Visit to the purchasing office of a regional fire service, which buys for nine brigades by open tender.

They want a tracked robot that takes a water cannon into burning halls and garages, driven by radio, so that nobody has to stand at the hose. With the other regions we should plan for 100 a year. Bids above EUR 45,000 are excluded, so it may cost us EUR 22,000 to make.

- **Water:** two of their 65 mm hoses, whose claw couplings have a G 2½ male thread on our side. One hose alone must also work. At least 2,000 L/min with 8 bar measured on the robot. Their pumps can surge to 12 bar; the waterway is to be proved at twice that.
- **Aim:** from level to 70° up and 50° to each side, with anything from a straight jet to a 100° fog.
- **Footing:** no sliding or tipping on wet paving (grip 0.5), even in a surge.
- **Driving:** at least 3 km/h on the level with two dry hoses, which drag with 370 N each. A 20° ramp without hoses. It must cross a charged hose, 75 mm thick.
- **Size:** with the cannon pointing ahead, at most 900 mm wide for doors, 1,400 long and 950 high. At most 280 kg, for their van's tail lift.
- **Power:** one hour's work, charged from the 48 V chargers they own. Two people must be able to change the battery on the fireground with hand tools and a trolley.
- **Surroundings:** IP65, radiant heat, and storage in unheated garages straight after use.
- **Safety:** all motion stops within 1 s if the radio link fails, or at a stop button on the robot.

Our works is a sheet-metal and machining shop. It has three-axis mills and no gear-cutting machine.

---

### What the jet does to a light machine

A 36 mm bore has 1,018 mm². At 8 bar the water leaves at 40 m/s, which makes 41 L/s and leaves room for losses. In a 12 bar surge the recoil is 2 × 1.2 MPa × 1,018 mm² = 2,440 N. Wet paving under 250 kg holds only 0.5 × 2,450 = 1,230 N.

More weight does not solve this. With grip for 1.25 times the push, a level jet would need 623 kg, and ballast up to the 280 kg limit lowers the safe aim only from 47° to 44°. So the controller refuses any aim at which 12 bar would leave less than that margin, and the nozzle can be narrowed. Three washers under its baffle give about 40, 32, 24 or 15 L/s, from 47°, 41°, 29° or level up.

Rolling is worst at 15 L/s, level and 65° to the side, where the jet does not press the robot down. The push gives 852 N × 0.51 m = 435 N m. The weight holds 2,450 N × 0.33 m = 809 N m.

### Fitting the drives between the tracks

The hull is 420 wide between two 150 mm rubber tracks, 810 overall. A drive in line with its sprocket would be simplest. But the motor with its brake is 168 long, and even at 900 overall half the hull offers 237, which leaves 69 for a 30:1 gearbox. The motors therefore lie lengthwise on right-angle gearboxes.

A sprocket mounted directly on the gearbox would pull 138 mm ahead of its face. Instead, each has its own 35 mm shaft in two 6207 bearings, in a housing on the hull's side, and the gearbox only turns it.

Each motor gives 2.7 N m × 30 × 0.9 = 73 N m. At the 103 mm pitch radius, two tracks pull 1,410 N.

- Two hoses need 740 N and rolling about 370 N (0.15 of the weight, assumed): 1,110 N.
- The 20° ramp needs 840 + 350 = 1,190 N.
- Turning with hoses draws on the 150 N m peak.
- The 4 N m brakes hold 4 × 30 / 0.103 = 1,160 N a track, or 2,320 N, against a level push of 1,670 N at 47°.

### Rubble under the tracks

Wheels fixed to the frame would lift a whole side on one stone and throw the aim off. Eight sprung arms let each wheel rise 40 mm and drop 10. The sprocket sits high at the front, so the track's underside there is 97 mm up and climbs onto a hose. The idler slides forward by 35 mm to let the track on.

### A waterway that does not fight its motors

With the nozzle 100 mm beside its axis, the recoil would load that axis with 244 N m. A looped pipe costs one more bend, but it puts the jet's line through both the pan and tilt axes. What remains is about 24 N m for 10 mm of error, 8 for the nozzle's weight and perhaps 10 for the seal.

A 5 N m gearmotor and a 52:1 worm at 35 % efficiency give 90 N m. The helix is under 5°, so the worm locks without a brake.

Pan and tilt use the same swivel, so the works makes 200 of one set. Two thin angular contact bearings of 15 kN sit on a stainless spigot. The jet's moment of 2,440 N × 0.165 m = 400 N m, over an effective 76 mm, loads each with 5.3 kN; the water adds 4.9 kN of thrust. With no gear-cutting machine, the bronze wheel is only a sector of 27 gaps, milled with a disc cutter on a dividing head and lapped in on its worm.

### Steel where weight helps, castings where pipes turn

The price aim decides the hull: laser-cut and folded mild steel, welded and painted, with 6 mm S355 sides. Aluminium would cost more and take away weight that holds the jet. The drive seats are faced before they are welded in, and bored from outside afterwards.

The straight waterway is stainless tube, 3 mm thick, sawn, mitred and TIG welded, so it needs no pattern. The three tight bends are sand cast in A356, each on one core, with milled flanges. Nozzle, sleeve and swivel covers are turned from 6061 tube. At 100 a year none of these pays for a die.

### Water in, water out

Each inlet has a check valve, so one hose can work alone. Three automatic drain valves open when the pressure is gone, and a hand cock drains most of the riser. Two small sprinklers cool the lid and bow, and the control box and inlets.

### Power, cables and bought units

Both motors at full power take about 2.0 kW and the 24 V side up to 0.2 kW. A 48 V, 50 Ah pack holds 2.4 kWh, or 1.1 hours. Battery, motors with gearboxes, amplifiers, tracks, dampers, camera and couplings are bought.

Battery power passes the hull's bulkhead on the right, and signals pass it on the left. Exposed cables leave hull and box through sealed, keyed sockets. Those to the cannon hang in loops long enough for 65° either way and too short to reach a track.

### Building and servicing it

1. Weld, machine, paint and leak-test the hull.
2. Fit shaft housings, then drives from inside, then electrics and battery drawer.
3. Bolt on the side frames with their arms; add dampers, wheels, sprockets and tracks.
4. Weld and prove the manifold, and bolt it to the deck.
5. Build the cannon on the bench; fit it, then the control box and cables.

The battery drawer slides out 200 mm to its stops. With the plugs pulled and the stops backed off, it is drawn onto a trolley.

### Check against the brief

- **Flow:** to be tested. If the bends take three velocity heads, about 2,070 L/min remain. A fourth, in the shut-off valve, would leave 1,980, so that valve needs a full bore.
- **Hoses:** met; G 2½ threads, and either hose works alone.
- **24 bar proof:** to be tested. The riser's plain wall sees 2.4 × 41.5 / 3 = 33 MPa; the feed pipe's opening and the fork see more, which has to be worked out first. Gauge and pressure transmitter are made for 16 bar, so plugs must take their places during the proof.
- **Aim:** 80° up and 65° each side, met. Level at full flow is missed: the widest setting stops at 47°. Level means 15 L/s. Within 280 kg there is no cure, so I ask the buyer: is 15 L/s enough at level, and full flow only from 47° up?
- **Fog:** the sleeve's cone is 120°; to be tested.
- **Footing:** missed until a flow sensor confirms the nozzle's setting, because a wrong entry could drive the robot back or, level and 65° aside against a kerb, roll it over (2,214 N × 0.51 m = 1,129 N m against 809); with the right one, to be tested. Tipping then has ample margin, though a low jet leans the robot back by about 1°, onto its idlers. At 37° a surge would push with 1,951 N against 1,961 N of grip, and two kilograms less would use that up. So the controller's 12 bar limits hold at every pressure: 47° gives 2,120 N of grip against 1,666 N.
- **Speed:** 100 rpm × 650 mm = 3.9 km/h at the motors' rated speed; with hoses, to be tested.
- **Hose drag and ramp:** within rated torque; to be tested.
- **Crossing a hose:** 97 mm at the front and 103 under the frame's nuts at rest; to be tested.
- **Size:** 810 wide and 1,212 long, met. The camera stands at 853 and the raised nozzle reaches 855, met. The shut-off valve will lift the nozzle, for which 95 are left. Panned fully aside, the nozzle overhangs the track.
- **Mass:** 250 kg estimated; to be weighed.
- **One hour and 48 V:** the pack's voltage is met, duration to be tested. Whether their chargers' final voltage and plug suit lithium iron phosphate isn't shown, so I ask the buyer for their data. Below 0 °C the pack must not be charged.
- **Battery change:** to be tested. Twelve hatch screws must come out. The battery is screwed to its tray from below, so the spare one is supplied in a second drawer, ready to slide in.
- **IP65, heat, frost, and stopping within 1 s:** to be tested. The sprinklers do not cover the tracks, and at least 8 mm of water stays in the riser. A spray for the tracks and a lower drain have to be worked out.
- **Cost:** not costed; parts, bought units and labour must be priced against EUR 22,000 before the bid. The mild steel hull, welded tube, shared swivel and sand castings serve it.

Three more weak spots stay open. There is no shut-off or relief valve on board, so water stops only at the pump. As the jet can hurt people, a motorised full-bore valve under the cannon, with its own reserve of current, must shut by radio, at the stop button and when the link fails; its closing time, height and draining are to be worked out. The flow setting is changed by hand and must be entered at the remote control. A wrong entry could fire 40 L/s level and drive the robot back, so a flow sensor must confirm the setting, with the shut-off valve fully open, before the aim drops below 47°. Its place is to be worked out, as the feed pipe is straight for only about four diameters. The idler has no recoil spring, so the pull of a stone caught in the track must be worked out for track, idler axle and sprocket shaft; if it is too much for them, a spring must be added.

Open points, not yet in the model below:

- Shut-off valve and flow sensor: they hold up its release.
- Idler spring, tracks' spray and riser's drain: to be settled before release.
- Level aim and chargers: the buyer's answers, needed before the bid.

design.py (build123d, millimetres) builds the pieces and their assembly, and ends with product, the parts list, where each made piece names the folder of its shop programs. Its other words: bodies: what moves as one, the first standing still; joins: how the copies of a body hold; joints: a tree, each at 0 in the pose drawn; flexible: thin and springy; stops: copies that meet at the end of a range; loops: pins that close a linkage; couples: gears, screws, belts and cables; springs: their two ends; cables: drawn only; order: each copy with the way it comes from, and how far; show: about six seconds of the product at work; yearly: how many are made in a year; spec: the ratings, loads, sizes and flows of such a product; drives: what moves each axis; tools: tool points with their payload. Part 1 of 5:

FILE: design.py
"""Tracked firefighting robot: a steel hull between two sprung rubber tracks, two hose inlets and an electric water monitor."""
import math
from contextlib import contextmanager

from build123d import *

# x to the right, y forward, z up; the origin lies on the floor between sprocket and idler.
SIDES = (1, -1)
PITCH = {3: 0.5, 4: 0.7, 5: 0.8, 6: 1, 8: 1.25, 10: 1.5, 12: 1.75, 16: 2, 20: 2.5}  # ISO metric coarse
CLEAR = {3: 3.4, 4: 4.5, 5: 5.5, 6: 6.6, 8: 9, 10: 11, 12: 13, 16: 18, 20: 21}
G_QUARTER, G_QUARTER_PITCH = 13.16, 1.337  # ISO 228 G1/4
G_HOSE, G_HOSE_PITCH = 75.18, 2.309  # ISO 228 G2 1/2
EDGE_BREAK = 0.3  # on the cut edges of plates that a hand meets; the plates are drawn without it

# ---- Hull
HULL_W, HULL_REAR, FLOOR_Z, DECK_Z = 420, -340, 130, 355
HULL_FRONT, BOW, BOW_R = 590, 50, 5
WALL, SIDE_T, DECK_T, STERN_T, COVER_T = 4, 6, 5, 5, 3  # the sides carry the running gear
INNER_W, ROOF_Z = HULL_W - 2 * SIDE_T, DECK_Z - DECK_T
GASKET_T, GASKET_GAP, STOP_RING_D = 3, 2, 12  # closed-cell EPDM foam, free and squeezed; a ring round each screw sets the gap
BULKHEAD_Y, BULKHEAD_T = 170, 3
CABLE_WAY_X, CABLE_WAY_Z, CABLE_WAY_D = 172, 305, 50  # power on the right, signals on the left
BAY_Y, BAY_W, BAY_L, LID_LAP = 370, 330, 330, 18  # opening over the drives
LID_SCREWS = [(x, y) for x in (-175, -58, 58, 175) for y in (-175, -58, 58, 175) if 175 in (abs(x), abs(y))]
HATCH_Z, HATCH_W, HATCH_H = 240, 408, 218
PORT_W, PORT_H, PORT_Z = 354, 180, 240  # the battery's way in
HATCH_SCREWS = [(x, z) for x in (-190, -95, 0, 95, 190) for z in (-99, 0, 99) if z or abs(x) == 190]
EYES = [(s * 182, y) for y in (571, -300) for s in SIDES]
EYE_BOSS_D, EYE_BOSS_H = 28, 32
LAMP_X, LAMP_Z, LAMP_HOLE = 120, 305, 20.5
ISOLATOR_Z, ISOLATOR_HOLE = 304, 22.3
SOCKET_AT, SOCKET_HOLE, METER_AT, METER_HOLE = (-105, -95), 24.3, (120, -95), 52.3
DECK_LINK_AT = (-168, -190)
VENT_AT, VENT_HOLE, DRAIN_AT, M20_HOLE = (60, 300), 32.5, (0, -290), 20.3  # a vent in each side, a drain in the floor
RAIL, RAIL_X, RAIL_Z, RAIL_L = (25, 12, 3), 179, 212, BULKHEAD_Y - HULL_REAR - STERN_T  # channels that open toward the drawer
TRAY_W, TRAY_H, TRAY_T, TRAY_L, TRAY_Z, BEND_R = 330, 70, 3, 500, 156, 4
RUNNER_Y, RUNNER_L, RUNNER_H, RUNNER_T, RUNNER_NOSE = -118, 276, 18, 10, (20, 4)  # 1 of play in the rails; the nose's length and taper
RUNNER_SCREWS, RUNNER_SINK, DRAWER_TRAVEL = (18, 92, 166, 240), 0.5, 200
DRAWER_STOP = (RUNNER_Y - DRAWER_TRAVEL - 4, RAIL_Z)  # an M8 bolt through each side stands in the runner's way
HANDLE_X, HANDLE_L, HANDLE_H, HANDLE_D, HANDLE_R = 140, 110, 43, 8, 16
BATTERY_W, BATTERY_L, BATTERY_H, BATTERY_Y, BATTERY_HOLES = 316, 400, 138, -45, (260, 300)  # 4 of room to each wall of the tray; screwed to its floor
FUSE_Y, FUSE_X, FUSE_HOLES = -295, 50, 80
TERMINAL_XS, TERMINAL_Z, TERMINAL_L = (140, 100), 75, 14  # plus and minus
MAIN_PLUG_AT, MAIN_PLUG, MAIN_PLUG_HOLES = (20, -213), (46, 54, 21), 26  # each half of the plug on the battery's top
HATCH_Y = HULL_REAR - GASKET_GAP

# ---- Tracks and running gear
TRACK_X, TRACK_W, TRACK_PITCH, TRACK_LINKS = 330, 150, 50, 52
CORD, CARCASS, TREAD = 6, 12, 14  # the steel cords lie CORD from the inner face
LUG_GAP, LUG_W, LUG_H = 42, 14, 18
SPROCKET, SPROCKET_TEETH, SPROCKET_T, TOOTH_H = (490, 220), 13, 15, 14
SPROCKET_ROOT = SPROCKET_TEETH * TRACK_PITCH / (2 * math.pi) - CORD
IDLER, IDLER_D, TAKE_UP, RETRACT = (-488, 124), 170, 12, 35  # slid forward, it lets the guide lugs pass over its rim
WHEEL_D, RIM_D, WHEEL_W, WHEEL_YS = 120, 104, 38, (-210, -30, 150, 330)  # under the centre of mass
WHEEL_Z, WHEEL_X = CARCASS + TREAD + WHEEL_D / 2, TRACK_X - WHEEL_W / 2
WHEEL_LIP, WHEEL_HOLES, IDLER_HOLES = 4, (76, 17), (110, 40)  # six lightening holes: circle and size
B6204, B6207, B7002, B71816 = (20, 47, 14), (35, 72, 17), (15, 32, 9), (80, 100, 10)  # bore, outside, width
FRAME_X, FRAME_T = 258, 10
FRAME_FACE = FRAME_X + FRAME_T
FRAME_OUTLINE = [(-532, 88), (280, 88), (484, 150), (484, 200), (430, 274), (20, 252), (-280, 215), (-440, 192), (-532, 160)]
FRAME_WINDOWS = [(-215, 118, 96, 32), (-176, 188, 90, 26), (-35, 122, 96, 36), (5, 188, 96, 36), (148, 120, 90, 36), (232, 204, 104, 48), (410, 172, 70, 36)]
POSTS, POST_D = [(-279, 194), (-88, 205), (150, 230), (340, 205)], 40
RIB_Y, RIB_Z, RIB_L, RIB_W, RIB_T = -518, 149, 450, 40, 8  # ties the frame's tail to the two rear posts
ARM_L, ARM_DROOP, CRANK_L, CRANK_LEAN, ARM_RANGE = 100, 18, 52, 12, (-6, 23)  # from where it stands: to the rebound stop, to the bump stop
CRANK_W = 34  # no wider at its root, so that the damper's spring seat passes it at the rebound stop
ARM_X, ARM_T, BOSS_D, BUSH = 270, 12, 38, (20, 26, 15, 32, 3)  # bush: bore, outside, length, flange, its thickness
PIVOT_L, PIVOT_THREAD, END_FLOAT = 40, 16, 0.4
BOSS_L = PIVOT_L - 2 * BUSH[4] - END_FLOAT
AXLE_AT = (ARM_L * math.cos(math.radians(ARM_DROOP)), -ARM_L * math.sin(math.radians(ARM_DROOP)))
CRANK_AT = (CRANK_L * math.sin(math.radians(CRANK_LEAN)), CRANK_L * math.cos(math.radians(CRANK_LEAN)))
PIVOTS = [(y - AXLE_AT[0], WHEEL_Z - AXLE_AT[1]) for y in WHEEL_YS]
DAMPER_L, DAMPER_EYE_W, DAMPER_SEATS, DAMPER_GLAND = 140, 12, (28, 125), 64  # as it stands; seats and gland: from the crank's eye
PIN_D, PIN_SHANK, PIN_COLLAR = 12, 16, 2  # the damper's pins are stainless, like the roller's axle, and are welded in with 309L wire
DAMPER_X = ARM_X + ARM_T + PIN_COLLAR + DAMPER_EYE_W / 2
DAMPER_TILTS = (0, 5, 5, 5)  # a damper that lies over the arm behind it rises toward its anchor, clear of that arm with its bump stop crushed
DAMPER_WAYS = [Vector(0, -math.cos(math.radians(tilt)), math.sin(math.radians(tilt))) for tilt in DAMPER_TILTS]
ANCHORS = [(y + CRANK_AT[0] + DAMPER_L * lie.Y, z + CRANK_AT[1] + DAMPER_L * lie.Z) for (y, z), lie in zip(PIVOTS, DAMPER_WAYS)]
DAMPER_RANGE = [DAMPER_L - math.hypot(DAMPER_L - CRANK_AT[0] - CRANK_L * math.sin(a), CRANK_AT[1] - CRANK_L * math.cos(a)) for a in (math.radians(end - CRANK_LEAN) for end in ARM_RANGE)]
BUMP_GIVE = 5.5  # how far the rubber stop can be crushed
# 65 N/mm: 280 N at the wheel as it stands, which is its share of the sprung weight, 90 N at the rebound stop and 930 to 960 N at the bump stop.
# The spring is 76 long at the bump stop, 71 with the rubber crushed, and solid at 65.
ROAD_SPRING = dict(wire=6, outer=36, active_coils=7.5, free_length=105, fitted_length=DAMPER_SEATS[1] - DAMPER_SEATS[0])
SLIDER_L, SLIDER_H, SLIDER_T = 56, 46, 25
IDLER_FLATS = (30, 3)  # across, and where they begin
LUG_Y, LUG_L, LUG_HEIGHT, LUG_T, TENSION_X, TENSION_L = -418, 15, 32, 32, 287, 80  # head and locknut lie ahead of the idler, with room for a ring spanner
ROLLER_Y, ROLLER_D, ROLLER_BORE, ROLLER_SHANK = 20, 70, 16, 20  # the guide lugs pass 7 over the shank

# ---- Track drives
GEARBOX, GEARBOX_L, GEARBOX_SPIGOT, GEARBOX_PCD, GEARBOX_BORE = 115, 150, 110, 130, 25
DRIVE_MOTOR, DRIVE_MOTOR_L, DRIVE_MOTOR_Z, ADAPTER_L = 80, 140, -92, 28  # z: from the gearbox's face
DRIVE_PLUG = (-GEARBOX / 2 - DRIVE_MOTOR_L, 0, DRIVE_MOTOR_Z + DRIVE_MOTOR / 2 + 18)
SEAT_D, SEAT_T, SEAT_X = 149, 20, HULL_W / 2 + 2  # the seat passes through the hull's side; x of its outer face
GEARBOX_X = SEAT_X - SEAT_T
HOUSING_D, HOUSING_FLANGE, HOUSING_FLANGE_T, HOUSING_L, HOUSING_SPIGOT = 88, 154, 10, 88, 15
HOUSING_SCREWS, HOUSING_THREAD_L = (0, 180), 12  # they hold the housing while the gearbox is slid on
HOUSING_RING, HOUSING_GROOVE = 142, (3, 1.5)  # the O-ring lies outside the bolts; width and depth of a face groove for a 2 cord
INNER_BEARING_Z, OUTER_BEARING_Z, SEAL_Z = -6, 58, 79  # from the seat's face, outward
HUB_Z, HUB_LAND, HUB_PILOT, HUB_FLANGE, HUB_PCD = OUTER_BEARING_Z + B6207[2], 50, 56, 92, 74
SPROCKET_Z = TRACK_X - SPROCKET_T / 2 - SEAT_X
HUB_END, END_PLATE_T = SPROCKET_Z + SPROCKET_T + 1, 10
SHAFT_START, SHAFT_STEP, HUB_KEY_Z, GEAR_KEY_Z, END_SCREWS = -62, -11, 104, -39, [(0, s * 9) for s in SIDES]
SHAFT_END_D = GEARBOX_BORE - 0.12  # it floats in the gearbox's bore, on its key and in anti-fretting paste
GEAR_KEYSEAT, HUB_KEYSEAT, HUB_KEYWAY = (40, 8, 4), (32, 10, 5), 20.8  # DIN 6885: length, width, depth
SHELF_Y, SHELF_W, SHELF_L, SHELF_T, SHELF_Z = BAY_Y, 316, 320, 5, SPROCKET[1] + GEARBOX / 2
GEARBOX_TOP_HOLES = [(y, 70) for y in (-32, 30)]  # from the output's axis and from the face
SHELF_POST_Y, SHELF_POST_D = 335, 20
AMPLIFIER_AT, AMPLIFIER_HOLES = (105, 290), (60, 140)
CONTACTOR_AT, CONTACTOR_HOLES = (0, 262), 68
CONVERTER_AT, CONVERTER_HOLES = (-85, 410), 112
BRANCH_FUSE_AT, BRANCH_FUSE_HOLES = (-42, 335), 54
POWER_BOARD_AT, POWER_BOARD, CONTROL_BOARD, BOARD_T, BOARD_INSET, STANDOFF_H = (45, 425), (110, 90), (130, 110), 1.6, 5, 10

# ---- Manifold
PAN_Y, RISER_D, PIPE_D, PIPE_WALL = 60, 88.9, 76.1, 3
FOOT_D, FOOT_T, FOOT_PCD, PEDESTAL_T = 200, 12, 160, 20  # four M16 bolts
FEED_Z, FEED_SLOPE, FEED_L = 415, 14, 299
SPLAY, DIP, BRANCH_L = 34, 16, 85
FEED_WAY = Vector(0, -math.cos(math.radians(FEED_SLOPE)), math.sin(math.radians(FEED_SLOPE)))
FORK = Vector(0, PAN_Y, FEED_Z) + FEED_WAY * FEED_L
BRANCH_WAYS = {s: Vector(s * math.sin(math.radians(SPLAY)), -math.cos(math.radians(SPLAY)), -math.tan(math.radians(DIP))).normalized() for s in SIDES}
RISER_TOP, RISER_FLANGE_T = 480, 10
RISER_L = RISER_TOP - RISER_FLANGE_T - DECK_Z - FOOT_T
RISER_PORTS = [(90, 15), (90, 58)]  # drain, and the sprinkler over lid and bow: bearing and height
FEED_PORTS = [(0, 180), (90, 165)]  # pressure transmitter, and the sprinkler for box and inlets, whose cone stays 125 under the box's roof and off the camera
PORT_D, PORT_L = 20, 22
STAND_Y, STAND_T, STAND_R, STAND_FOOT, STAND_TOP, STAND_WAIST = -190, 6, 10, (136, 55), (190, 92), 68
STAND_BOLTS, PAD = [(s * 52, -150) for s in SIDES], (140, 36, 15)
STAND_HOLE = (PIPE_D + 1.5, PIPE_D + 5)  # width and height: it slides over tube as delivered, and hangs on it to be welded
STAND_WINDOW = (120, -222)  # width and front edge; it leaves the fork's seams open from above
NIPPLE_L, VALVE_D, VALVE_L, VALVE_THREAD = 20, 100, 120, 90
GUIDE_Z, GUIDE_T, GUIDE_D, SEAT_Z, SEAT_BORE, POPPET_D, POPPET_T, FACING_T, VALVE_LIFT = 20, 10, 87.6, 88, 58, 68, 6, 3, 20
VALVE_DRAIN, DRAIN_SPOT_D, DRAIN_THREAD_L = (48.8, 76), 20, 7
FACING, FACING_PROUD = (51, 63), 0.6  # the rubber ring gives by a fifth, then the poppet's rim lies on the seat
VALVE_SPRING = dict(wire=1.8, outer=24, active_coils=7, free_length=70, fitted_length=SEAT_Z - FACING_T - POPPET_T - GUIDE_Z - GUIDE_T)
COUPLING_THREAD_L, COUPLING_L, HOSE_D = 20, 38, 72

# ---- Monitor
BORE, BEND_D, CAST_FILLET = 60, 70, 5
SOCKET_D, PILOT_D, PILOT_H, SOCKET_DEPTH = 70, 69.7, 2, 4.3  # each flange joint: a pilot, a socket, and an O-ring 64 x 3 between them
FLANGE_D, FLANGE_T, FLANGE_PCD, FLANGE_HOLES = 118, 12, 106, (62, 118, 242, 298)
DOWEL_D, DOWEL_L, DOWEL_PCD, DOWEL_HOLES = 8, 16, 94, (0, 180)
MODULE, WHEEL_TEETH, WORM_PD, WORM_L, WORM_CENTRES, BACKLASH = 2, 52, 24, 40, 64.2, 0.08
HELIX = math.degrees(math.asin(MODULE / WORM_PD))  # under 5 degrees: the worm locks itself
LEAD = math.pi * MODULE / math.cos(math.radians(HELIX))
WHEEL_PITCH_R = WHEEL_TEETH * LEAD / (2 * math.pi)
PRESSURE_ANGLE, GEAR_D, TOOTH_GAPS = 20, 110, range(24, 51)  # the wheel's rim, and the gaps that the worm can reach
THROAT_R, ROOT_R = WORM_PD / 2 - MODULE, WORM_PD / 2 + 1.25 * MODULE  # the wheel's tips and roots, from the worm's axis
# A swivel's heights count from the spigot's outer face.
SPIGOT_FLANGE_T, COVER_Z, CASE_Z, CASE_TOP, WORM_Z = 8, 9, 14, 54, 34
# Two angular contact bearings stand back to back: their lines of pressure meet the axis 76 apart.
LOWER_BEARING_Z, UPPER_BEARING_Z, LIP_BORE, LIP_T = 12, 46, 94, 3
# A ring nut clamps the inner rings, the wheel's hub and a laminated shim, which is peeled until the pair has 0.01 to 0.03 of preload.
SHIM_T, NUT_D, NUT_H, NUT_PITCH, NUT_HOLE, NUT_Z = 0.5, 90, 8, 1, (4, 3), UPPER_BEARING_Z + B71816[2]
TIP_Z, TIP_D, SPIGOT_L, TIP_LEAD = 64.5, 72, 75, (2.5, 20)  # the O-ring runs on the stainless tip; its lead-in's length and angle
SEAL_BORE, SEAL_GROOVE, WEEP_D, WEEP_Z = 72.4, (77.2, 13, 4), 3, 5.3  # in the casting, from its face; the groove's root, start and width
CASE_D, CASE_BORE, CASE_PCD, CASE_HOLES, CASE_FLAT, COVER_D = 144, 111, 130, (68, 113, 158, 202, 247, 292), 71.5, 142
BARREL_L, BARREL_X, PLATE_HOLES, PLATE_T, NIPPLE_Y, SENSOR_L = 132, (26, 95), [(24, 12), (-24, -12)], 6, 53, 16
CLIP_Z, CLIP_REACH, CLIP_LEGS, CLIP_SKIN = 20, 11.5, 1.6, 2.3  # P-clips: screw to cable, both legs, band with liner
GEAR_W, GEAR_HUB_D, SWIVEL_FLANGE_T, WHEEL_ROOM_Z, LEAD_IN = 16, 88, 14, UPPER_BEARING_Z - LIP_T, 0.5
WHEEL_KEYSEAT, WHEEL_KEYWAY, KNOB_SCREW_Z = (20, 6, 3.5), 42.8, 7
MOTOR_SHAFT_D, MOTOR_SHAFT_L, MOTOR_KEY_Z, MOTOR_KEYSEAT = 8, 25, -15.5, (16, 3, 1.8)  # the usual shaft and 3 x 3 key of a 42 mm gear head: 77 MPa at stall
WORM_SOCKET, WORM_KEYWAY, WORM_KEYWAY_L, RUN_OUT_D = 23, 5.4, 20, 5  # the keyway runs out into a cross hole, which also lets grease in
MOTOR_D, MOTOR_L, MOTOR_PCD, KNOB_D, KNOB_L, KNOB_SEAL = 42, 130, 32, 38, 20, (12, 22, 5)
MOTOR_PLUG = (30, 0, 96)  # where the cable leaves its angled plug
TOOTH_ANGLE = 360 / WHEEL_TEETH
# The wheel is a sector. Stop screws stand in its gap: one ends pan both ways and tilt at the top, the other ends tilt at the bottom.
GAP_ANGLE, GAP_SWING, GAP_R, GAP_CORNER, STOP_SCREWS, STOP_SCREW_D = 11 * TOOTH_ANGLE, 67.5, 45.5, 3, (180, 232), 8
# The magnet lies in a tooth that the worm never reaches; it meets the sensor 5 degrees before pan's right end and tilt's top.
MAGNET_R, MAGNET_ANGLE, SENSOR_ANGLE = 46.5, 49.5 * TOOTH_ANGLE, 147
PAN, TILT = 3 * TOOTH_ANGLE, 7 * TOOTH_ANGLE
PAN_RANGE, TILT_RANGE = 65, 80
LOOP_Z, TILT_Y, TILT_Z = 612, 165, 510
INLET_R, INLET_REACH, OUTLET_R, OUTLET_REACH, OUTLET_FACE, LOOP_R, LOOP_APEX = 55, 90, 42, 82, 54, (45, 65), 171
INLET_RISE = LOOP_Z - RISER_TOP - CASE_TOP
LOOP_FACE = OUTLET_FACE + CASE_TOP
LOOP_SPAN, LOOP_LEAN = math.hypot(TILT_Y, LOOP_Z - TILT_Z), math.degrees(math.atan2(LOOP_Z - TILT_Z, TILT_Y))
GAUGE_BOSS_D, GAUGE_BOSS_H = 26, 14
DRAIN_BOSS_D, DRAIN_BOSS_H, DRAIN_BOSS_Z = 24, 50, 32  # under the loop, beside the tilt swivel; its height from the bend's plane
# The nozzle's lengths count from its flange.
NOZZLE_FLANGE_D, NOZZLE_FLANGE_T, NOZZLE_PCD, BARREL_D, NOZZLE_BORE, HEAD_D, HEAD_Z, NOZZLE_L = 100, 10, 87, 67, 58, 74, 125, 230
VANES_D, VANES_Z, VANES_T, NOZZLE_SEAL_Z, BAFFLE_GAP = 62, 195, 20, 160, 5.3
LIP, JET_BORE = 2.5, 36  # past this chamfer the ring gap has 1190 mm2, and flows as a 36 bore does: 40 L/s at 8 bar
# Three washers lie under the baffle's stem. Each one that is moved under the screw's head narrows the gap: 40, 32, 24 or 15 L/s at 8 bar
FLOW_WASHERS, FLOW_WASHER_T, STEM_BORE, STEM_D = 3, 1.6, 10.5, 18
SLEEVE_GROOVE = 68.7  # its greased O-ring is squeezed by 12 %
SLEEVE_Z, SLEEVE_L, SLEEVE_D, BUMPER_D, SLEEVE_TRAVEL, SLEEVE_PCD = 135, 125, 88, 96, 25, 81
FOG_ANGLE, FOG_CONE_L = 120, 5
ACTUATOR_X, ACTUATOR_L, BRACKET_T, YOKE_T, YOKE_HOLES = 66, 88, 4, 5, (20, 140, 220, 340)

# ---- Control box
BOX_W, BOX_H, BOX_Z, BOX_REAR = 235, 155, 540, -288
BOX_FRONT, BOX_T, BOX_R, RIM_T, RIM_W = -160, 2, 2, 4, 14
BOX_MID = BOX_Z + BOX_H / 2
BOX_BOLTS = [(s * 82, y) for s in SIDES for y in (-224, -272)]
BOX_SOCKETS, BOX_SOCKET_HOLE = {name: (x, -176) for name, x in (("spray", -96), ("pan", -70), ("pressure", 70), ("tilt", 96))}, 16.3
SOCKET_THREADS, SOCKET_BACK, PLUG_L = {"Small": (16, 12), "Link": (20, 16)}, 14, 30  # thread and its length; how far a socket reaches in, and its plug out
DOOR_SCREWS = [(x, z) for x in (-108.5, -45, 45, 108.5) for z in (-68.5, 68.5)]
SIDE_HOLE_AT, PILOT_Z, PILOT_HOLE = (-232, 622), 666, 16.3
CAMERA_Y, CAMERA_D, CAMERA_H, CAMERA_BASE, CAMERA_PCD = -223, 96, 158, 118, 108
CAMERA_CAP, CAMERA_CAP_Z = (28, 12, 2), 54  # over its service socket, at the back
CAMERA_GROOVE, AERIAL_AT = (4, 2.3), (74, -182)
CONTROL_BOARD_AT, RECEIVER_AT, RECEIVER_HOLES = (-22, 618), (74, 640), 64
# The boards' keyed sockets, from each board's middle
CONTROL_PLUGS = {"link": (-55, 4), "pan": (-10, -45), "spray": (18, -45), "tilt": (42, -45), "pressure": (57, -35), "stop": (56, -18), "receiver": (56, 14), "camera": (10, 46), "pilot": (40, 46)}
POWER_PLUGS = {"converter": (-46, -6), "link": (0, 34), "contactor": (-4, -37), "left amplifier": (-28, -37), "right amplifier": (26, -37), "left lamp": (-34, 35), "right lamp": (34, 35)}
STANDOFF_HOLE, CLINCH_HOLE = 4.2, {4: 5.4, 6: 8.75}  # blind nuts and standoffs let no water in

# ---- The jet's reaction, and the limits that the controller sets on the aim
GRAMS = 250000
RATED_BAR, GRIP, GRIP_MARGIN = 12, 0.5, 1.25  # grip: rubber on wet paving
# The nozzle's setting is entered at the remote control; until then the widest is assumed. Lowest tilt up to 12 bar, from the widest to the narrowest: 47, 41, 29, 0.
# No aim is allowed at which 12 bar would move the robot or roll it over, so a surge of the pump, or the stop button, finds it standing fast.
# The transmitter raises the limit further above 12 bar; with its lead broken, and on the way to the reference, 12 bar is assumed.
# The hoses drag only while the robot moves, and hold it back when it is pushed.


def jet_newtons(bar, moved=0):
    """Twice pressure times area, with so many washers moved: 2440 N at 12 bar with none, 940 N with all."""
    share = 1 - moved * FLOW_WASHER_T / (BAFFLE_GAP + LIP)
    return 0.2 * bar * share * math.pi / 4 * JET_BORE ** 2


def lowest_tilt(bar, moved):
    """In whole degrees: from here up, the tracks hold the jet's level push with a margin, at 12 bar or at this pressure if it is higher. The control board is programmed with it."""
    def holds(tilt):
        push, press = polar(jet_newtons(max(bar, RATED_BAR), moved), tilt)
        return GRIP_MARGIN * push <= GRIP * (GRAMS * 9.81 / 1000 + press)

    return next(tilt for tilt in range(TILT_RANGE) if holds(tilt))


# ================================================================ sketches and features that many pieces use
UP = (Align.CENTER, Align.CENTER, Align.MIN)
DOWN = (Align.CENTER, Align.CENTER, Align.MAX)
FLIP = Rot(180, 0, 0)


def polar(r, degrees):
    return (r * math.cos(math.radians(degrees)), r * math.sin(math.radians(degrees)))


def half_section(*corners):
    """The half section of a turned piece, from its corners (diameter, z) or (diameter, z, chamfer)."""
    spots, points = [Vector(c[0] / 2, 0, c[1]) for c in corners], []
    for i, (corner, spot) in enumerate(zip(corners, spots)):
        neighbours = (spots[i - 1], spots[(i + 1) % len(spots)])
        points += [spot + (other - spot).normalized() * corner[2] for other in neighbours] if len(corner) > 2 else [spot]
    return Face(Wire.make_polygon(points))


def tube_section(inner, outer, z0, z1, chamfer=0):
    edge = (chamfer,) if chamfer else ()
    return half_section((inner, z0, *(edge if inner else ())), (outer, z0, *edge), (outer, z1, *edge), (inner, z1, *(edge if inner else ())))


def tangents(circles):
    """For a band laid anticlockwise round circles (centre, radius): the bearing of its outward normal as it leaves each."""
    pairs = zip(circles, circles[1:] + circles[:1])
    return [math.degrees(math.atan2(q[1] - p[1], q[0] - p[0]) - math.acos((r - s) / math.dist(p, q))) for (p, r), (q, s) in pairs]


def band(circles, grow=0):
    """The area inside a band laid anticlockwise round circles (centre, radius)."""
    leave, edges = tangents(circles), []
    on = lambda k, a: Vector(circles[k][0]) + Vector(polar(circles[k][1] + grow, a))
    for k in range(len(circles)):
        wrap = (leave[k] - leave[k - 1]) % 360
        edges.append(Edge.make_three_point_arc(on(k, leave[k - 1]), on(k, leave[k - 1] + wrap / 2), on(k, leave[k])))
        edges.append(Edge.make_line(on(k, leave[k]), on((k + 1) % len(circles), leave[k])))
    return Face(Wire(edges))


def folded(line, thickness, radius):
    """The section, on the YZ plane, of a sheet that is folded along a middle line of (y, z) points."""
    points, sides = [Vector(0, *p) for p in line], []
    ways = [(b - a).normalized() for a, b in zip(points, points[1:])]
    normals = [Vector(1, 0, 0).cross(w) for w in ways]
    for off in (thickness / 2, -thickness / 2):
        last, edges = points[0] + normals[0] * off, []
        for corner, a, b, n, m in zip(points[1:], ways, ways[1:], normals, normals[1:]):
            turn = math.copysign(1, a.cross(b).X)
            back = (radius + thickness / 2) * math.tan(math.radians(a.get_angle(b)) / 2)
            centre = corner - a * back + n * turn * (radius + thickness / 2)
            start, end = corner - a * back + n * off, corner + b * back + m * off
            edges += [Edge.make_line(last, start), Edge.make_three_point_arc(start, centre + (corner - centre).normalized() * (start - centre).length, end)]
            last = end
        sides.append(edges + [Edge.make_line(last, points[-1] + normals[-1] * off)])
    ends = [Edge.make_line(p + n * thickness / 2, p - n * thickness / 2) for p, n in ((points[0], normals[0]), (points[-1], normals[-1]))]
    return Face(Wire(sides[0] + sides[1] + ends))


def facing(origin, z, x=None):
    """A place whose z axis, and x axis if it matters, point these ways."""
    return Plane(origin=origin, x_dir=x, z_dir=z).location


def radial(r, degrees, z):
    """A place on a round wall about z, looking outward."""
    return facing((*polar(r, degrees), z), (*polar(1, degrees), 0), (0, 0, 1))


def drill(places, d, depth):
    """Holes from each place down its z axis."""
    with Locations(*places):
        Cylinder(d / 2, depth, align=DOWN, mode=Mode.SUBTRACT)


def tap(places, m, depth):
    """Blind tapped holes: the thread, and the tapping drill three pitches deeper."""
    drill(places, m, depth)
    drill(places, m - PITCH[m], depth + 3 * PITCH[m])


def lead_in(place, d):
    """Chamfers the mouth of a bore that runs down a place's z axis."""
    with Locations(place):
        Cone(d / 2, d / 2 + LEAD_IN, LEAD_IN, align=DOWN, mode=Mode.SUBTRACT)


def spots(points, z=0):
    return [Pos(x, y, z) for x, y in points]


def circle_of(pcd, angles, z=0):
    return spots([polar(pcd / 2, a) for a in angles], z)


def grid(w, h, at=(0, 0)):
    return [(at[0] + i * w / 2, at[1] + j * h / 2) for i in (-1, 1) for j in (-1, 1)]


def board_holes(size, at=(0, 0)):
    return grid(size[0] - 2 * BOARD_INSET, size[1] - 2 * BOARD_INSET, at)


def holes(points, d):
    """Round holes in the open sketch."""
    with Locations(*points):
        Circle(d / 2, mode=Mode.SUBTRACT)


def keyseat(d, z, length, width, depth):
    """A seat for a round-ended parallel key, on the +x side of a shaft along z."""
    seat = Wire([Edge.make_line((-(length - width) / 2, s * width / 2), ((length - width) / 2, s * width / 2)) for s in SIDES]
                + [Edge.make_three_point_arc((s * (length - width) / 2, width / 2), (s * length / 2, 0), (s * (length - width) / 2, -width / 2)) for s in SIDES])
    extrude(Face(seat).moved(facing((d / 2 - depth, 0, z), (1, 0, 0), (0, 0, 1))), depth + 1, dir=(1, 0, 0), mode=Mode.SUBTRACT)


def keyway(width, to, z0, z1):
    with Locations((0, 0, z0)):
        Box(to, width, z1 - z0, align=(Align.MIN, Align.CENTER, Align.MIN), mode=Mode.SUBTRACT)


def face_groove(ring, width, depth):
    """For an O-ring of this bore, in a face at z = 0 that looks down."""
    revolve(tube_section(ring, ring + 2 * width, 0, depth), Axis.Z, mode=Mode.SUBTRACT)


FOUR, SIX = (45, 135, 225, 315), range(0, 360, 60)


# ================================================================ hull
_bow = WALL / 2 * math.tan(math.radians(22.5))
PAN_LINE = [(HULL_REAR + STERN_T, FLOOR_Z + WALL / 2), (HULL_FRONT - BOW - _bow, FLOOR_Z + WALL / 2), (HULL_FRONT - WALL / 2, FLOOR_Z + BOW + _bow), (HULL_FRONT - WALL / 2, ROOF_Z)]
TRAY_LINE = [(s * (TRAY_W - TRAY_T) / 2, z) for s, z in ((-1, TRAY_H), (-1, TRAY_T / 2), (1, TRAY_T / 2), (1, TRAY_H))]


def make_hull_bottom():
    """Floor, bow and front wall in one sheet."""
    with BuildPart() as bottom:
        extrude(folded(PAN_LINE, WALL, BOW_R), INNER_W / 2, both=True)
        drill([facing((s * LAMP_X, HULL_FRONT, LAMP_Z), (0, 1, 0)) for s in SIDES], LAMP_HOLE, WALL)
        drill([Pos(*DRAIN_AT, FLOOR_Z + WALL)], M20_HOLE, WALL)
    return bottom.part


def make_hull_side():
    with BuildPart() as side:
        with BuildSketch() as plate:
            Polygon((HULL_REAR, FLOOR_Z), (HULL_FRONT - BOW, FLOOR_Z), (HULL_FRONT, FLOOR_Z + BOW), (HULL_FRONT, ROOF_Z), (HULL_REAR, ROOF_Z), align=None)
            fillet([v for v in plate.vertices() if v.X > 0 and v.Y < ROOF_Z - 1], BOW_R + WALL)
            holes([SPROCKET], SEAT_D + 0.3)
            holes([VENT_AT], VENT_HOLE)
            holes([DRAWER_STOP], 8)
        extrude(amount=SIDE_T)
    return side.part


def make_stern():
    with BuildPart() as stern:
        with BuildSketch():
            with Locations((0, (ROOF_Z + FLOOR_Z) / 2 - HATCH_Z)):
                Rectangle(INNER_W, ROOF_Z - FLOOR_Z)
            with Locations((0, PORT_Z - HATCH_Z)):
                RectangleRounded(PORT_W, PORT_H, 6, mode=Mode.SUBTRACT)
            holes(HATCH_SCREWS, CLINCH_HOLE[6])
        extrude(amount=STERN_T)
    return stern.part


def make_bulkhead():
    with BuildPart() as bulkhead:
        with BuildSketch() as plate:
            with Locations((0, (ROOF_Z + FLOOR_Z + WALL) / 2)):
                Rectangle(INNER_W, ROOF_Z - FLOOR_Z - WALL)
            chamfer(plate.vertices(), 10)  # clear of the hull's seams
            holes([(s * CABLE_WAY_X, CABLE_WAY_Z) for s in SIDES], CABLE_WAY_D)
            holes([(s * 70, HATCH_Z) for s in SIDES], 100)
        extrude(amount=BULKHEAD_T)
    return bulkhead.part


def make_deck():
    with BuildPart() as deck:
        with BuildSketch():
            with Locations((0, (HULL_FRONT + HULL_REAR) / 2)):
                Rectangle(HULL_W, HULL_FRONT - HULL_REAR)
            with Locations((0, BAY_Y)):
                RectangleRounded(BAY_W, BAY_L, 6, mode=Mode.SUBTRACT)
            holes([(x, BAY_Y + y) for x, y in LID_SCREWS], CLINCH_HOLE[6])
            holes(EYES, CLEAR[12])
            holes([Vector(0, PAN_Y) + Vector(polar(FOOT_PCD / 2, a)) for a in FOUR], CLEAR[16])
            holes(STAND_BOLTS, CLEAR[10])
            holes([SOCKET_AT], SOCKET_HOLE)
            holes([METER_AT], METER_HOLE)
            holes([DECK_LINK_AT], M20_HOLE)
        extrude(amount=DECK_T)
    return deck.part


def make_pedestal():
    """Under the deck; it takes the monitor's bolts."""
    with BuildPart() as ring:
        with BuildSketch():
            Circle(FOOT_D / 2)
            holes([(0, 0)], 2 * FOOT_PCD - FOOT_D)
            holes([polar(FOOT_PCD / 2, a) for a in FOUR], 16)
        extrude(amount=PEDESTAL_T)
    return ring.part


def make_stand_pad():
    with BuildPart() as pad:
        with BuildSketch():
            RectangleRounded(*PAD[:2], 6)
            holes([(x, 0) for x, _ in STAND_BOLTS], 10)
        extrude(amount=PAD[2])
    return pad.part


def make_drive_seat(stock=0):
    """Welded through the hull's side. Its faces are turned parallel, and one bore, finished from outside after welding, centres gearbox and shaft housing."""
    bore = GEARBOX_SPIGOT - 2 * stock
    with BuildPart() as seat:
        revolve(half_section((bore, 0, LEAD_IN + stock), (SEAT_D, 0, 0.5), (SEAT_D, SEAT_T, 0.5), (bore, SEAT_T, LEAD_IN)), Axis.Z)
        if not stock:
            drill(circle_of(GEARBOX_PCD, FOUR, SEAT_T), CLEAR[8], SEAT_T)
            tap(circle_of(GEARBOX_PCD, HOUSING_SCREWS, SEAT_T), 8, HOUSING_THREAD_L)
    return seat.part


def tapped_post(d, length, m, depth):
    with BuildPart() as post:
        revolve(tube_section(0, d, 0, length, 0.5), Axis.Z)
        tap([Pos(0, 0, length)], m, depth)
    return post.part


def make_frame_post():
    return tapped_post(POST_D, FRAME_X - HULL_W / 2, 12, 24)


def make_eye_boss():
    return tapped_post(EYE_BOSS_D, EYE_BOSS_H, 12, 19)


def make_shelf_post():
    return tapped_post(SHELF_POST_D, SHELF_Z - FLOOR_Z - WALL, 6, 14)


RAIL_HOLE = facing((0, 0, DRAWER_STOP[0] - HULL_REAR - STERN_T), (0, -1, 0))


def make_rail():
    """From the stern to the bulkhead. Its upper flange holds the drawer down."""
    height, width, wall = RAIL
    with BuildPart() as rail:
        with BuildSketch():
            Rectangle(height, width, align=(Align.CENTER, Align.MIN))
            with Locations((0, wall)):
                Rectangle(height - 2 * wall, width, align=(Align.CENTER, Align.MIN), mode=Mode.SUBTRACT)
        extrude(amount=RAIL_L)
        drill([RAIL_HOLE], CLEAR[8], wall)
    return rail.part


RUNNER_TAPER = facing((RUNNER_L - RUNNER_NOSE[0], 0, RUNNER_T), (RUNNER_NOSE[1], 0, RUNNER_NOSE[0]), (RUNNER_NOSE[0], 0, -RUNNER_NOSE[1]))
RUNNER_MOUTH = 2.24 * 5 + 2 * RUNNER_SINK  # for an ISO 10642 M5 head


def make_runner(tapered=True):
    """On the tray's side at z = 0. Its nose leads it into the rail, and its tail meets the drawer's stop."""
    (nose, taper), half = RUNNER_NOSE, RUNNER_H / 2
    with BuildPart() as runner:
        with BuildSketch():
            Polygon((0, -half), (RUNNER_L - nose, -half), (RUNNER_L, taper - half), (RUNNER_L, half - taper), (RUNNER_L - nose, half), (0, half), align=None)
        extrude(amount=RUNNER_T)
        with Locations(*[(x, 0, RUNNER_T) for x in RUNNER_SCREWS]):
            CounterSinkHole(CLEAR[5] / 2, RUNNER_MOUTH / 2, RUNNER_T, 90)
        if tapered:
            split(bisect_by=Plane(RUNNER_TAPER), keep=Keep.BOTTOM)
    return runner.part


def make_handle():
    """Its legs stand in the hatch, and are welded from behind at z = 0."""
    with BuildPart() as handle:
        with BuildLine(Plane.YZ):
            FilletPolyline((-HANDLE_L / 2, 0), (-HANDLE_L / 2, HANDLE_H), (HANDLE_L / 2, HANDLE_H), (HANDLE_L / 2, 0), radius=HANDLE_R)
        with BuildSketch():
            with Locations((0, -HANDLE_L / 2)):
                Circle(HANDLE_D / 2)
        sweep()
    return handle.part


def make_lid(thickness=COVER_T, opening=False):
    with BuildPart() as lid:
        with BuildSketch():
            RectangleRounded(BAY_W + 2 * LID_LAP + 2, BAY_L + 2 * LID_LAP + 2, 10)
            if opening:
                RectangleRounded(BAY_W, BAY_L, 6, mode=Mode.SUBTRACT)
            holes(LID_SCREWS, STOP_RING_D - 0.5 if opening else CLEAR[6])
        extrude(amount=thickness)
    return lid.part


def make_lid_gasket():
    return make_lid(GASKET_T, opening=True)


def make_hatch(thickness=COVER_T, opening=False):
    """The front of the battery drawer."""
    with BuildPart() as hatch:
        with BuildSketch():
            RectangleRounded(HATCH_W, HATCH_H, 8)
            if opening:
                with Locations((0, PORT_Z - HATCH_Z)):
                    RectangleRounded(PORT_W, PORT_H, 6, mode=Mode.SUBTRACT)
            else:
                holes([(0, ISOLATOR_Z - HATCH_Z)], ISOLATOR_HOLE)
                holes(grid(2 * HANDLE_X, HANDLE_L), HANDLE_D + 0.3)
            holes(HATCH_SCREWS, STOP_RING_D - 0.5 if opening else CLEAR[6])
        extrude(amount=thickness)
    return hatch.part


def make_hatch_gasket():
    return make_hatch(GASKET_T, opening=True)


RUNNER_HOLES = [facing((RUNNER_Y - HATCH_Y + x, s * TRAY_W / 2, RAIL_Z - TRAY_Z), (0, s, 0)) for s in SIDES for x in RUNNER_SCREWS]


def make_battery_tray():
    """Its x runs forward from the hatch."""
    with BuildPart() as tray:
        extrude(folded(TRAY_LINE, TRAY_T, BEND_R), TRAY_L, dir=(1, 0, 0))
        drill(RUNNER_HOLES, 5, TRAY_T)
        drill(spots(grid(*BATTERY_HOLES[::-1], (BATTERY_Y - HATCH_Y, 0)), TRAY_T), CLEAR[6], TRAY_T)
        drill([Pos(FUSE_Y - HATCH_Y, -FUSE_X + k * FUSE_HOLES / 2, TRAY_T) for k in SIDES], CLINCH_HOLE[4], TRAY_T)
    return tray.part


SHELF_SCREWS = [(s * (GEARBOX_X - x), SPROCKET[0] + y) for s in SIDES for y, x in GEARBOX_TOP_HOLES] + [(0, SHELF_POST_Y)]
UNIT_SCREWS = ([p for s in SIDES for p in grid(*AMPLIFIER_HOLES, (s * AMPLIFIER_AT[0], AMPLIFIER_AT[1]))]
               + [(CONTACTOR_AT[0], CONTACTOR_AT[1] + k * CONTACTOR_HOLES / 2) for k in SIDES] + [(CONVERTER_AT[0] + k * CONVERTER_HOLES / 2, CONVERTER_AT[1]) for k in SIDES]
               + [(BRANCH_FUSE_AT[0], BRANCH_FUSE_AT[1] + k * BRANCH_FUSE_HOLES / 2) for k in SIDES])


def make_shelf():
    """Carries the electrics over the motors, and leads their heat into the gearboxes and the hull."""
    with BuildPart() as shelf:
        with BuildSketch():
            with Locations((0, SHELF_Y)):
                RectangleRounded(SHELF_W, SHELF_L, 8)
            holes(SHELF_SCREWS, CLEAR[6])
            holes(UNIT_SCREWS, 4)
            holes(board_holes(POWER_BOARD, POWER_BOARD_AT), STANDOFF_HOLE)
        extrude(amount=SHELF_T)
    return shelf.part


# ================================================================ running gear
TRACK_WHEELS = [(IDLER, IDLER_D / 2), ((WHEEL_YS[0], WHEEL_Z), WHEEL_D / 2), ((WHEEL_YS[-1], WHEEL_Z), WHEEL_D / 2), (SPROCKET, SPROCKET_ROOT)]
TRACK_NORMALS = tangents(TRACK_WHEELS)
_top = math.radians(TRACK_NORMALS[-1])
ROLLER = (ROLLER_Y, IDLER[1] + ((IDLER_D - ROLLER_D) / 2 - (ROLLER_Y - IDLER[0]) * math.cos(_top)) / math.sin(_top))


def track_places(phase):
    """One place a pitch on the track's inner face, from where it meets the sprocket: x along it, z outward."""
    runs = []
    for k in (3, 0, 1, 2):
        (centre, r), (onward, s) = TRACK_WHEELS[k], TRACK_WHEELS[(k + 1) % 4]
        wrap = (TRACK_NORMALS[k] - TRACK_NORMALS[k - 1]) % 360
        runs += [(math.radians(wrap) * (r + CORD), centre, r, TRACK_NORMALS[k - 1], wrap), (math.sqrt(math.dist(centre, onward) ** 2 - (r - s) ** 2), centre, r, TRACK_NORMALS[k], 0)]
    places = []
    for link in range(TRACK_LINKS):
        along = (link + phase) * sum(run[0] for run in runs) / TRACK_LINKS
        for length, centre, r, normal, wrap in runs:
            if along < length:
                break
            along -= length
        out = Vector(polar(1, normal + wrap * along / length))
        way = Vector(-out.Y, out.X)
        places.append(facing(Vector(centre) + out * r + way * (0 if wrap else along), out, way))
    return places


def make_track():
    """Endless rubber on steel cords and cross bars: sprocket holes down the middle, two rows of guide lugs, staggered tread bars."""
    with BuildPart() as lug:
        with BuildSketch(Plane.XZ):
            Polygon((-11, 3), (-6, -LUG_H), (6, -LUG_H), (11, 3), align=None)
        extrude(amount=LUG_W / 2, both=True)
    with BuildPart() as bar:
        with BuildSketch(Plane.XZ):
            Polygon((-15, CARCASS - 4), (15, CARCASS - 4), (10, CARCASS + TREAD), (-10, CARCASS + TREAD), align=None)
        extrude(amount=TRACK_W / 4 - 6, both=True)
    with BuildPart() as track:
        extrude(band(TRACK_WHEELS, CARCASS), TRACK_W / 2, both=True)
        extrude(band(TRACK_WHEELS), TRACK_W / 2, both=True, mode=Mode.SUBTRACT)
        with Locations(*track_places(0)):
            Box(27, 20, 3 * CARCASS, mode=Mode.SUBTRACT)
        with Locations(*[p * Pos(0, s * (LUG_GAP + LUG_W) / 2, 0) for p in track_places(0.5) for s in SIDES]):
            add(lug.part)
        with Locations(*[p * Pos(0, s * (TRACK_W / 4 + 6), 0) for s in SIDES for p in track_places(0.5 + s / 4)]):
            add(bar.part)
        extrude(band(TRACK_WHEELS, CARCASS + TREAD), TRACK_W, both=True, mode=Mode.INTERSECT)
    return track.part


def make_side_frame():
    with BuildPart() as frame:
        with BuildSketch() as plate:
            Polygon(*FRAME_OUTLINE, align=None)
            fillet(plate.vertices(), 14)
            holes([SPROCKET], HOUSING_D + 4)
            for y, z, length, width in FRAME_WINDOWS:
                with Locations((y, z)):
                    SlotOverall(length, width, mode=Mode.SUBTRACT)
            with Locations((IDLER[0] + (RETRACT - TAKE_UP) / 2, IDLER[1])):
                SlotCenterToCenter(RETRACT + TAKE_UP, 20.4, mode=Mode.SUBTRACT)
            holes(POSTS, CLEAR[12])
            holes(PIVOTS, PIVOT_THREAD)
            holes([*ANCHORS, ROLLER], PIN_SHANK + 0.3)
        extrude(amount=FRAME_T)
    return frame.part


def make_tail_rib():
    """Welded edgewise on the side frame's inner face, which is at y = 0."""
    with BuildPart() as rib:
        with BuildSketch() as plate:
            Trapezoid(RIB_L, RIB_W, 60, align=(Align.CENTER, Align.MIN))
            fillet(plate.vertices().group_by(Axis.Y)[-1], 14)
        extrude(amount=RIB_T)
    return rib.part


def make_arm():
    """A bell crank about the origin: the wheel leads and the damper lies behind, so no pivot stands in the track's ramp."""
    with BuildPart() as arm:
        with BuildSketch() as plate:
            add(band([((0, 0), 27), (AXLE_AT, 19)]))
            add(band([((0, 0), CRANK_W / 2), (CRANK_AT, CRANK_W / 2)]))
            fillet(plate.vertices().sort_by_distance(Vector(CRANK_AT) / 2)[:2], 8)
            holes([(0, 0)], BOSS_D + 0.3)
            holes([AXLE_AT], 20.3)
            holes([CRANK_AT], PIN_SHANK + 0.3)
        extrude(amount=ARM_T)
    return arm.part


def make_arm_boss(bore=BUSH[1]):
    """Bored for the bushes after welding."""
    mouth = 0.5 + (BUSH[1] - bore) / 2
    with BuildPart() as boss:
        revolve(half_section((bore, 0, mouth), (BOSS_D, 0, 0.5), (BOSS_D, BOSS_L, 0.5), (bore, BOSS_L, mouth)), Axis.Z)
    return boss.part


def wheel_seat(z):
    """The corners of an axle from its shoulder at z outward: seat for two 6204 bearings, relief, M16 thread."""
    end = z + 2 * B6204[2] - 0.5
    return [(26, z, 0.3), (B6204[0], z), (B6204[0], end, 0.5), (13, end), (13, end + 4), (16, end + 4), (16, end + 26, 1.5), (0, end + 26)]


def make_wheel_axle():
    """Welded into the arm, whose outer face is at z = 0."""
    with BuildPart() as axle:
        revolve(half_section((0, 2 - ARM_T), (20, 2 - ARM_T, 1), (20, 0), (26, 0), *wheel_seat(WHEEL_X + WHEEL_LIP - ARM_X - ARM_T)), Axis.Z)
    return axle.part


def make_idler_axle():
    """Through slider and side frame; the slider's outer face is at z = 0. Flats take a spanner."""
    grip, shoulder = SLIDER_T + FRAME_T, WHEEL_X + WHEEL_LIP - FRAME_FACE - SLIDER_T
    with BuildPart() as axle:
        revolve(half_section((0, -grip - 28), (20, -grip - 28, 1.8), (20, 3 - grip), (16.4, 3 - grip), (16.4, 8 - grip), (20, 8 - grip), (20, 0), (36, 0, 0.5), (36, 14, 0.5), (26, 14), *wheel_seat(shoulder)), Axis.Z)
        with Locations(*[(0, s * (IDLER_FLATS[0] / 2 + 5), IDLER_FLATS[1] + 6) for s in SIDES]):
            Box(40, 10, 12, mode=Mode.SUBTRACT)
    return axle.part


def wheel_body(d, pcd, hole):
    """Two 6204 bearings lie between a lip and a DIN 472 circlip."""
    bore, clip = B6204[1], WHEEL_LIP + 2 * B6204[2]
    with BuildPart() as wheel:
        revolve(half_section((41, 0, 0.5), (d, 0, 1), (d, WHEEL_W, 1), (bore, WHEEL_W, 0.8), (bore, clip + 1.85), (49.5, clip + 1.85), (49.5, clip), (bore, clip), (bore, WHEEL_LIP), (41, WHEEL_LIP)), Axis.Z)
        drill(circle_of(pcd, SIX, WHEEL_W), hole, WHEEL_W)
    return wheel.part


def make_road_wheel():
    return wheel_body(RIM_D, *WHEEL_HOLES)


def make_idler():
    return wheel_body(IDLER_D, *IDLER_HOLES)


def make_tyre():
    with BuildPart() as tyre:
        revolve(half_section((RIM_D, 1), (WHEEL_D, 1, 2), (WHEEL_D, WHEEL_W - 1, 2), (RIM_D, WHEEL_W - 1)), Axis.Z)
    return tyre.part


def make_slider():
    with BuildPart() as slider:
        with BuildSketch():
            RectangleRounded(SLIDER_L, SLIDER_H, 4)
            holes([(0, 0)], 20.4)
        extrude(amount=SLIDER_T)
    return slider.part

def make_tension_lug():
    """Welded on the side frame at y = 0; the screw runs along z."""
    with BuildPart() as lug:
        with BuildSketch() as plate:
            Rectangle(LUG_HEIGHT, LUG_T, align=(Align.CENTER, Align.MIN))
            fillet(plate.vertices().group_by(Axis.Y)[-1], 8)
            holes([(0, TENSION_X - FRAME_FACE)], 12)
        extrude(amount=LUG_L)
    return lug.part


def make_roller_axle():
    """Welded into the side frame, whose outer face is at z = 0."""
    shoulder = WHEEL_X - FRAME_FACE
    clip = shoulder + WHEEL_W + 0.4
    with BuildPart() as axle:
        revolve(half_section((0, 2 - FRAME_T), (PIN_SHANK, 2 - FRAME_T, 1), (PIN_SHANK, 0), (ROLLER_SHANK, 0), (ROLLER_SHANK, shoulder, 0.5), (ROLLER_BORE - 0.1, shoulder), (ROLLER_BORE - 0.1, clip), (15.2, clip), (15.2, clip + 1.1),
                             (ROLLER_BORE - 0.1, clip + 1.1), (ROLLER_BORE - 0.1, clip + 5, 1), (0, clip + 5)), Axis.Z)
    return axle.part


def make_roller():
    with BuildPart() as roller:
        revolve(half_section((ROLLER_BORE, 0, 0.5), (ROLLER_D, 0, 2), (ROLLER_D, WHEEL_W, 2), (ROLLER_BORE, WHEEL_W, 0.5)), Axis.Z)
    return roller.part


def damper_pin(plate, collar_d, collar):
    """Its shank is welded into a plate whose outer face is at z = 0. A DIN 471 circlip keeps the damper's eye on."""
    clip, groove = collar + DAMPER_EYE_W, PIN_D - 0.5
    with BuildPart() as pin:
        revolve(half_section((0, 2 - plate), (PIN_SHANK, 2 - plate, 1), (PIN_SHANK, 0), (collar_d, 0), (collar_d, collar, 0.3), (PIN_D, collar), (PIN_D, clip), (groove, clip), (groove, clip + 1.1),
                             (PIN_D, clip + 1.1), (PIN_D, clip + 4, 1), (0, clip + 4)), Axis.Z)
    return pin.part


def make_anchor_boss():
    return damper_pin(FRAME_T, 22, DAMPER_X - DAMPER_EYE_W / 2 - FRAME_FACE)


def make_crank_pin():
    return damper_pin(ARM_T, 20, PIN_COLLAR)


def coil(spring):
    with BuildPart() as tube:
        revolve(tube_section(spring["outer"] - 2 * spring["wire"], spring["outer"], 0, spring["fitted_length"]), Axis.Z)
    return tube.part


def make_road_spring():
    return coil(ROAD_SPRING)


def damper_eye(z):
    with Locations(Pos(0, 0, z) * Rot(0, 90, 0)):
        Cylinder(11, DAMPER_EYE_W - 0.2)
        Cylinder(PIN_D / 2 + 0.05, DAMPER_EYE_W, mode=Mode.SUBTRACT)


PISTON_Z = DAMPER_GLAND + 8 - DAMPER_RANGE[0]


def make_damper_body():
    """Along z from the crank's eye; this half hangs on the frame. The rebound buffer lies behind its gland."""
    seat, gland, floor = DAMPER_SEATS[1], DAMPER_GLAND, PISTON_Z + 6 + DAMPER_RANGE[1] + BUMP_GIVE
    with BuildPart() as body:
        revolve(half_section((8.1, gland), (22, gland, 1), (22, seat - 5), (23.6, seat - 5), (23.6, seat), (36, seat), (36, seat + 3, 1), (11, seat + 3), (11, DAMPER_L - 7), (0, DAMPER_L - 7),
                             (0, floor), (16.1, floor), (16.1, gland + 8), (8.1, gland + 8)), Axis.Z)
        damper_eye(DAMPER_L)
    return body.part


def make_damper_rod():
    """With its piston and rubber bump stop."""
    collar, bumper = DAMPER_SEATS[0] + 4, DAMPER_GLAND - DAMPER_RANGE[1]
    with BuildPart() as rod:
        revolve(half_section((0, collar - 12), (8, collar - 12, 0.6), (8, collar), (20, collar), (16, bumper), (8, bumper), (8, PISTON_Z), (16, PISTON_Z), (16, PISTON_Z + 6), (0, PISTON_Z + 6)), Axis.Z)
    return rod.part


def make_damper_eye():
    """Screws onto the rod, and seats the spring."""
    seat = DAMPER_SEATS[0]
    with BuildPart() as eye:
        revolve(half_section((0, 7), (11, 7), (11, 12), (14, 14), (14, seat - 3), (36, seat - 3, 1), (36, seat), (23.6, seat), (23.6, seat + 4), (8, seat + 4), (8, seat - 11), (0, seat - 11)), Axis.Z)
        damper_eye(0)
    return eye.part


# ================================================================ track drive; z runs outward from the seat's face
def make_shaft_housing(groove=True):
    bore, shoulder, start = B6207[1], OUTER_BEARING_Z + B6207[2], -HOUSING_SPIGOT
    clip, spigot = INNER_BEARING_Z, GEARBOX_SPIGOT - 0.06
    with BuildPart() as housing:
        revolve(half_section((bore, start, 1), (spigot, start, 1), (spigot, 0), (HOUSING_FLANGE, 0, 0.5), (HOUSING_FLANGE, HOUSING_FLANGE_T, 1), (HOUSING_D, HOUSING_FLANGE_T, 3),
                             (HOUSING_D, HOUSING_L, 1.5), (bore, HOUSING_L, 0.8), (bore, SEAL_Z), (64, SEAL_Z), (64, shoulder), (bore, shoulder), (bore, clip), (75, clip), (75, clip - 2.65), (bore, clip - 2.65)), Axis.Z)
        drill(circle_of(GEARBOX_PCD, FOUR + HOUSING_SCREWS, HOUSING_FLANGE_T), CLEAR[8], HOUSING_FLANGE_T)
        if groove:
            face_groove(HOUSING_RING, *HOUSING_GROOVE)
    return housing.part


def make_sprocket_shaft(stock=0):
    """Both bearing seats are ground to 35 k6; stock is what the lathe leaves on them."""
    d, collar, end = B6207[0], INNER_BEARING_Z + B6207[2], HUB_END - 1
    seat = d + stock
    with BuildPart() as shaft:
        revolve(half_section((0, SHAFT_START), (SHAFT_END_D, SHAFT_START, 1), (SHAFT_END_D, SHAFT_STEP), (seat, SHAFT_STEP, 1 + stock / 2), (seat, collar), (43, collar, 0.5), (43, OUTER_BEARING_Z, 0.5), (seat, OUTER_BEARING_Z),
                             (seat, HUB_Z), (d - 0.04, HUB_Z + 1), (d - 0.04, end, 1), (0, end)), Axis.Z)
        keyseat(GEARBOX_BORE, GEAR_KEY_Z, *GEAR_KEYSEAT)
        keyseat(d, HUB_KEY_Z, *HUB_KEYSEAT)
        tap(spots(END_SCREWS, end), 8, 22)
    return shaft.part


def make_sprocket_hub():
    with BuildPart() as hub:
        revolve(half_section((B6207[0], HUB_Z, 0.5), (HUB_LAND, HUB_Z, 2), (HUB_LAND, SPROCKET_Z - 12, 2), (HUB_FLANGE, SPROCKET_Z - 12, 1), (HUB_FLANGE, SPROCKET_Z, 0.5), (HUB_PILOT, SPROCKET_Z),
                             (HUB_PILOT, HUB_END, 1), (B6207[0], HUB_END, 0.5)), Axis.Z)
        keyway(HUB_KEYSEAT[1], HUB_KEYWAY, HUB_Z, HUB_END)
        drill(circle_of(HUB_PCD, SIX, SPROCKET_Z), 8, 12)
    return hub.part


def make_sprocket():
    with BuildPart() as sprocket:
        with BuildSketch():
            Circle(SPROCKET_ROOT)
            with BuildSketch(mode=Mode.PRIVATE) as tooth:
                Polygon((-3, -12), (TOOTH_H, -5), (TOOTH_H, 5), (-3, 12), align=None)
                fillet(tooth.vertices().group_by(Axis.X)[-1], 3)
            with PolarLocations(SPROCKET_ROOT, SPROCKET_TEETH):
                add(tooth.sketch)
            holes([(0, 0)], HUB_PILOT + 0.3)
            holes([polar(HUB_PCD / 2, a) for a in SIX], CLEAR[8])
            holes([polar(67, a + 30) for a in SIX], 36)
        extrude(amount=SPROCKET_T)
    return sprocket.part


def make_shaft_washer():
    """Clamps hub and outer bearing against the shaft's collar."""
    with BuildPart() as washer:
        with BuildSketch():
            Circle(26)
            holes(END_SCREWS, CLEAR[8])
        extrude(amount=END_PLATE_T)
    return washer.part


def make_drive_gearbox():
    """Right-angle planetary gearbox; its face is at z = 0, and the motor lies toward -x."""
    with BuildPart() as gearbox:
        with BuildSketch():
            RectangleRounded(GEARBOX, GEARBOX, 8)
        extrude(amount=-GEARBOX_L)
        revolve(half_section((0, 0), (GEARBOX_SPIGOT - 0.04, 0), (GEARBOX_SPIGOT - 0.04, 4, 0.8), (0, 4)), Axis.Z)
        with Locations((-GEARBOX / 2, 0, DRIVE_MOTOR_Z)):
            Box(ADAPTER_L, DRIVE_MOTOR + 10, DRIVE_MOTOR + 10, align=(Align.MAX, Align.CENTER, Align.CENTER))
        drill([Pos(0, 0, 4)], 45.1, 74)
        drill([Pos(0, 0, -30)], 60.1, 20)
        tap(circle_of(GEARBOX_PCD, FOUR), 8, 18)
        tap([facing((y, s * GEARBOX / 2, -x), (0, s, 0)) for s in SIDES for y, x in GEARBOX_TOP_HOLES], 6, 14)
    return gearbox.part


def make_drive_motor():
    """80 frame, with brake and encoder; one plug takes the three phase leads and the signal cable."""
    with BuildPart() as motor:
        with BuildSketch(Plane.YZ.offset(-GEARBOX / 2 - ADAPTER_L)) as frame:
            with Locations((0, DRIVE_MOTOR_Z)):
                Rectangle(DRIVE_MOTOR, DRIVE_MOTOR)
            chamfer(frame.vertices(), 10)
        extrude(amount=-DRIVE_MOTOR_L)
        with Locations(facing((-GEARBOX / 2 - ADAPTER_L - DRIVE_MOTOR_L, 0, DRIVE_MOTOR_Z), (-1, 0, 0))):
            Cylinder(35, 28, align=UP)
        with Locations(DRIVE_PLUG):
            Box(56, 20, 20, align=DOWN)
    return motor.part


def make_drive_output():
    with BuildPart() as output:
        revolve(half_section((GEARBOX_BORE, -70), (45, -70), (45, -50), (60, -50), (60, -30), (45, -30), (45, 4), (GEARBOX_BORE, 4, 1)), Axis.Z)
        keyway(8, 15.8, -70, 4)
    return output.part


# ================================================================ manifold, TIG welded from stainless tube
FEED_PLACE = facing((0, PAN_Y, FEED_Z), FEED_WAY, (1, 0, 0))
BRANCH_PLACES = {s: facing(FORK, way, way.cross(Vector(0, 0, 1))) for s, way in BRANCH_WAYS.items()}
RISER_PLACE = Pos(0, PAN_Y, DECK_Z + FOOT_T)
PORT_PLACES, FEED_PORT_PLACES = ([radial(d / 2, a, z) for a, z in ports] for d, ports in ((RISER_D, RISER_PORTS), (PIPE_D, FEED_PORTS)))
